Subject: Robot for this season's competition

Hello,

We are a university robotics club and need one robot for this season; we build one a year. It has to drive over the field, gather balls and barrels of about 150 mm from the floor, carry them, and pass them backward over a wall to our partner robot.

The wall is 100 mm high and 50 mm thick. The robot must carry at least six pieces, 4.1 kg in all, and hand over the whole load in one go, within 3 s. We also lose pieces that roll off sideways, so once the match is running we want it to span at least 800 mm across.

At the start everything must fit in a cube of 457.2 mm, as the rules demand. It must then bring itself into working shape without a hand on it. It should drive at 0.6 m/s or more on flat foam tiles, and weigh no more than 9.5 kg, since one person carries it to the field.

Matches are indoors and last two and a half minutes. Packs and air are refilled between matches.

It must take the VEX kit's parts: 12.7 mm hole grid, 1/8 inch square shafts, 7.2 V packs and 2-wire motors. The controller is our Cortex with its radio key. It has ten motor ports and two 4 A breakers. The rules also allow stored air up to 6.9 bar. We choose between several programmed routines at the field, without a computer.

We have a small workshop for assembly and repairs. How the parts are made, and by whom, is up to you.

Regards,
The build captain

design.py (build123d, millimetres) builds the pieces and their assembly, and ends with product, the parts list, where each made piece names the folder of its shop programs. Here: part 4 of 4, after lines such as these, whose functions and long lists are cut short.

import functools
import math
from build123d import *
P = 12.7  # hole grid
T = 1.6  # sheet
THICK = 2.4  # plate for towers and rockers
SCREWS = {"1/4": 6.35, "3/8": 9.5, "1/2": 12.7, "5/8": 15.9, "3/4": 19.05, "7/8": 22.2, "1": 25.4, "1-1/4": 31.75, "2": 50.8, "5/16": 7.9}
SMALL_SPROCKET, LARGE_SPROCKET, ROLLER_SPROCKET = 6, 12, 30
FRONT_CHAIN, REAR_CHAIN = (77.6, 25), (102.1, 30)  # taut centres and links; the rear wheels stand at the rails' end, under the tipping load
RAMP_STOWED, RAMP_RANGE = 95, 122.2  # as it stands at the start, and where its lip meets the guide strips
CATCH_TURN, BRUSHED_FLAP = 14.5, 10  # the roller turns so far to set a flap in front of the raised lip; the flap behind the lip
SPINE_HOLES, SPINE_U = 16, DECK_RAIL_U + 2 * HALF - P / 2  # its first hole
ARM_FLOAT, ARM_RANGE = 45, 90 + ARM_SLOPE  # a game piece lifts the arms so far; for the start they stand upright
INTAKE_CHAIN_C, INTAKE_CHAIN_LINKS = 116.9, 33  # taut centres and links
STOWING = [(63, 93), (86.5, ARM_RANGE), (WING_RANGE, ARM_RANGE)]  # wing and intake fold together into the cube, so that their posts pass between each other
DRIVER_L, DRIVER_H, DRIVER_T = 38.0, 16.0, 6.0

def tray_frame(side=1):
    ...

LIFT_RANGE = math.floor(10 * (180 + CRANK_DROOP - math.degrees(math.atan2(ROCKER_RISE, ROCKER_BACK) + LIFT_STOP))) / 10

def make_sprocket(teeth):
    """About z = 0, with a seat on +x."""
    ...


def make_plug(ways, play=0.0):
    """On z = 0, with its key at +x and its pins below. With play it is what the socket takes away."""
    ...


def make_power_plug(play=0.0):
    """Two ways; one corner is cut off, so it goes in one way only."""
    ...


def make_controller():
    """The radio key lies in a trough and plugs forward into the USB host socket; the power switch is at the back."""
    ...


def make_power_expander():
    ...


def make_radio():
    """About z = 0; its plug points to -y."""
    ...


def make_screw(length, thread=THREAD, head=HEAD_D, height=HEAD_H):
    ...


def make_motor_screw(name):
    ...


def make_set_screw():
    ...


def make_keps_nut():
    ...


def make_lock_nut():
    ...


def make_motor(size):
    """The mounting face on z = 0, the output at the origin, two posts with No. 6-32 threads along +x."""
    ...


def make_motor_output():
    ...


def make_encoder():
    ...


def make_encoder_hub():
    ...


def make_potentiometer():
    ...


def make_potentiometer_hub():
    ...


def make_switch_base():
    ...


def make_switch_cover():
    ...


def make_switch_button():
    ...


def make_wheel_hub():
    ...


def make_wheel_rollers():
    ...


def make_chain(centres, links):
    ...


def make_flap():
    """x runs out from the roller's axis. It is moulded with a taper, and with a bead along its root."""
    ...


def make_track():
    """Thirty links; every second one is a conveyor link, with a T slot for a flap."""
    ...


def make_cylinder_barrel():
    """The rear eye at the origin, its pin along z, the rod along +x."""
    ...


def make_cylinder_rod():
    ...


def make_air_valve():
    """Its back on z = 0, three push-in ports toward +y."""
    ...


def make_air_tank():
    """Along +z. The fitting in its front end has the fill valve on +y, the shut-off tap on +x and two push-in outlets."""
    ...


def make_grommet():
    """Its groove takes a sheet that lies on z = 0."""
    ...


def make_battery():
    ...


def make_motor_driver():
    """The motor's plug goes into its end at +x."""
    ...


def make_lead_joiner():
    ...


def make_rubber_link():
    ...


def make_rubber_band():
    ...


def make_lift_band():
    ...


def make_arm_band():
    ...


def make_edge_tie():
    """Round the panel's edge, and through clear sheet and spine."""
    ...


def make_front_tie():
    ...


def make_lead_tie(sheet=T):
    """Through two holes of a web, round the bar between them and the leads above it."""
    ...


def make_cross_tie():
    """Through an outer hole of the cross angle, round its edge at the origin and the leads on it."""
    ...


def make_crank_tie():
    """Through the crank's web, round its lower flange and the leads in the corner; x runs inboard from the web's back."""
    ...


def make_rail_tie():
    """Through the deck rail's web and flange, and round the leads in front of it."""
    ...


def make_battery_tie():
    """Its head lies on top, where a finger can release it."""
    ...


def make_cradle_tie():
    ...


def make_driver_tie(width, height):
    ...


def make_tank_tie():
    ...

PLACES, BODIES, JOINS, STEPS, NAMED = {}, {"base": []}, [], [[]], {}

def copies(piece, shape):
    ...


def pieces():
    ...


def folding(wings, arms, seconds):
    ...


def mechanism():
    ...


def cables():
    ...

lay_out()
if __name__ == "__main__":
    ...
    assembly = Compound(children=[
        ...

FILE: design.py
        *copies("Sprocket 6", make_sprocket(SMALL_SPROCKET)),  # Sprocket 6
        *copies("Sprocket 12", make_sprocket(LARGE_SPROCKET)),  # Sprocket 12
        *copies("Sprocket 30", make_sprocket(ROLLER_SPROCKET)),  # Sprocket 30
        *copies("Screw 1", make_screw(SCREWS["1"])),  # Screw 1
        *copies("Screw 2", make_screw(SCREWS["2"])),  # Screw 2
        *copies("Screw 1/2", make_screw(SCREWS["1/2"])),  # Screw 1/2
        *copies("Screw 1/4", make_screw(SCREWS["1/4"])),  # Screw 1/4
        *copies("Screw 3/4", make_screw(SCREWS["3/4"])),  # Screw 3/4
        *copies("Screw 3/8", make_screw(SCREWS["3/8"])),  # Screw 3/8
        *copies("Screw 5/8", make_screw(SCREWS["5/8"])),  # Screw 5/8
        *copies("Screw 7/8", make_screw(SCREWS["7/8"])),  # Screw 7/8
        *copies("Screw 5/16", make_screw(SCREWS["5/16"])),  # Screw 5/16
        *copies("Screw 1-1/4", make_screw(SCREWS["1-1/4"])),  # Screw 1-1/4
        *copies("Motor screw", make_motor_screw("Motor screw")),  # Motor screw
        *copies("Long motor screw", make_motor_screw("Long motor screw")),  # Long motor screw
        *copies("Set screw", make_set_screw()),  # Set screw
        *copies("Keps nut", make_keps_nut()),  # Keps nut
        *copies("Lock nut", make_lock_nut()),  # Lock nut
        *copies("Motor 269", make_motor("269")),  # Motor 269
        *copies("Motor 393", make_motor("393")),  # Motor 393
        *copies("Motor 269 output", make_motor_output()),  # Motor 269 output
        *copies("Motor 393 output", make_motor_output()),  # Motor 393 output
        *copies("Encoder", make_encoder()),  # Encoder
        *copies("Encoder hub", make_encoder_hub()),  # Encoder hub
        *copies("Potentiometer", make_potentiometer()),  # Potentiometer
        *copies("Potentiometer hub", make_potentiometer_hub()),  # Potentiometer hub
        *copies("Switch base", make_switch_base()),  # Switch base
        *copies("Switch cover", make_switch_cover()),  # Switch cover
        *copies("Wing switch cover", make_switch_cover()),  # Wing switch cover
        *copies("Switch button", make_switch_button()),  # Switch button
        *copies("Wheel hub", make_wheel_hub()),  # Wheel hub
        *copies("Wheel rollers", make_wheel_rollers()),  # Wheel rollers
        *copies("Front drive chain", make_chain(*FRONT_CHAIN)),  # Front drive chain
        *copies("Rear drive chain", make_chain(*REAR_CHAIN)),  # Rear drive chain
        *copies("Intake chain", make_chain(INTAKE_CHAIN_C, INTAKE_CHAIN_LINKS)),  # Intake chain
        *copies("Track", make_track()),  # Track
        *copies("Flap", make_flap()),  # Flap
        *copies("Cylinder barrel", make_cylinder_barrel()),  # Cylinder barrel
        *copies("Cylinder rod", make_cylinder_rod()),  # Cylinder rod
        *copies("Air valve", make_air_valve()),  # Air valve
        *copies("Air tank", make_air_tank()),  # Air tank
        *copies("Grommet", make_grommet()),  # Grommet
        *copies("Battery", make_battery()),  # Battery
        *copies("Controller", make_controller()),  # Controller
        *copies("Power expander", make_power_expander()),  # Power expander
        *copies("Motor driver", make_motor_driver()),  # Motor driver
        *copies("Radio", make_radio()),  # Radio
        *copies("Plug", make_plug(3)),  # Plug
        *copies("Motor plug", make_plug(2)),  # Motor plug
        *copies("Power plug", make_power_plug()),  # Power plug
        *copies("Lead joiner", make_lead_joiner()),  # Lead joiner
        *copies("Rubber link", make_rubber_link()),  # Rubber link
        *copies("Rubber band", make_rubber_band()),  # Rubber band
        *copies("Lift band", make_lift_band()),  # Lift band
        *copies("Arm band", make_arm_band()),  # Arm band
        *copies("Edge tie", make_edge_tie()),  # Edge tie
        *copies("Front tie", make_front_tie()),  # Front tie
        *copies("Lead tie", make_lead_tie()),  # Lead tie
        *copies("Tower tie", make_lead_tie(THICK)),  # Tower tie
        *copies("Rail tie", make_rail_tie()),  # Rail tie
        *copies("Crank tie", make_crank_tie()),  # Crank tie
        *copies("Cross tie", make_cross_tie()),  # Cross tie
        *copies("Battery tie", make_battery_tie()),  # Battery tie
        *copies("Cradle tie", make_cradle_tie()),  # Cradle tie
        *copies("Rear driver tie", make_driver_tie(2 * DRIVER_T, DRIVER_H)),  # Rear driver tie
        *copies("Driver tie", make_driver_tie(DRIVER_H, 3 * DRIVER_T)),  # Driver tie
        *copies("Tank tie", make_tank_tie()),  # Tank tie
    ])

    product = {
        "name": "Quetzalcoatlus VEX competition robot",
        "yearly": 1,
        "pieces": pieces(),
        "bodies": BODIES,
        "joins": JOINS,
        **mechanism(),
        "tools": [{"on": "Deck sheet-1", "at": list(tray_frame().point((0, SPINE_U + 4 * P, 2 * T))), "payload_kg": 4.1}],
        # 7.2 V, front pack, through the Cortex's power switch and its two 4 A breakers, one for each side of the robot:
        #   three drive 269s (ports 2 to 4, 7 to 9), each on a plug and an in-line driver of its own, and an intake 269 (H-bridge ports 1, 10).
        # 7.2 V, bay pack, through the expander's 4 A breaker and four in-line drivers: the lift 393s (signals from ports 5, 6) and the drive 393s (Y leads on 4, 7).
        # A 269 draws 2.6 A at stall and a 393 3.6 A, so no plug carries more. At rated torque the drive draws 3.7 A from each Cortex breaker and 3.4 A from the expander,
        #   and the loaded lift 3.1 A. As on every VEX robot, a stall, or several axes at full load together, trips a breaker in some seconds; it resets by itself.
        # 5 V, 0.3 A drawn, from the Cortex: two encoders (digital 1 to 4), two valves (5, 6), front switch (7), wing-folded switches (11, 12),
        #   lift potentiometers (analogue 1, 2), selector (8), and the VEXnet key in its USB socket.
        # The lift runs only once both valves stand at open and both wing switches have been free for a second, and a wing folds only while the potentiometers read that the lift is down.
        # With the lift raised the drive is ramped to 0.2 g: the full load on the tray's rear edge would tip the robot at 0.28 g. The lift slows before its upper stop.
        # There are no brakes, fans or stop button: the power switch, the field's signal or loss of radio stops the motors.
        # Air, 6.9 bar: fill valve, tank, shut-off tap, a valve for each wing, both ends of its cylinder.
        "cables": cables(),
        "order": STEPS[0],
        "show": [
            # into the starting cube, and out of it: the roller lets the ramp fall, and the opening wings push the intake over
            *(folding(*pose, seconds) for pose, seconds in zip(STOWING, (0.8, 0.3, 0.1))),
            {"move": {"ramp": RAMP_STOWED}, "seconds": 0.5},
            {"move": {"roller": CATCH_TURN}, "seconds": 0.2},
            {"move": {"roller": 0}, "seconds": 0.2},
            {"move": {"ramp": 0}, "seconds": 0.4},
            *(folding(*pose, seconds) for pose, seconds in zip([*STOWING[-2::-1], (0, 0)], (0.1, 0.3, 0.7))),
            {"move": {"roll": 250, "roller": 240, "intake": ARM_FLOAT}, "seconds": 1.0},
            {"move": {"roll": 0, "roller": 480, "intake": 0}, "seconds": 1.0},
            {"move": {"lift": LIFT_RANGE}, "seconds": 1.5},
            {"move": {"lift": 0}, "seconds": 1.3},
        ],
        "spec": {"grams": 7900, "volts": 7.2},
    }
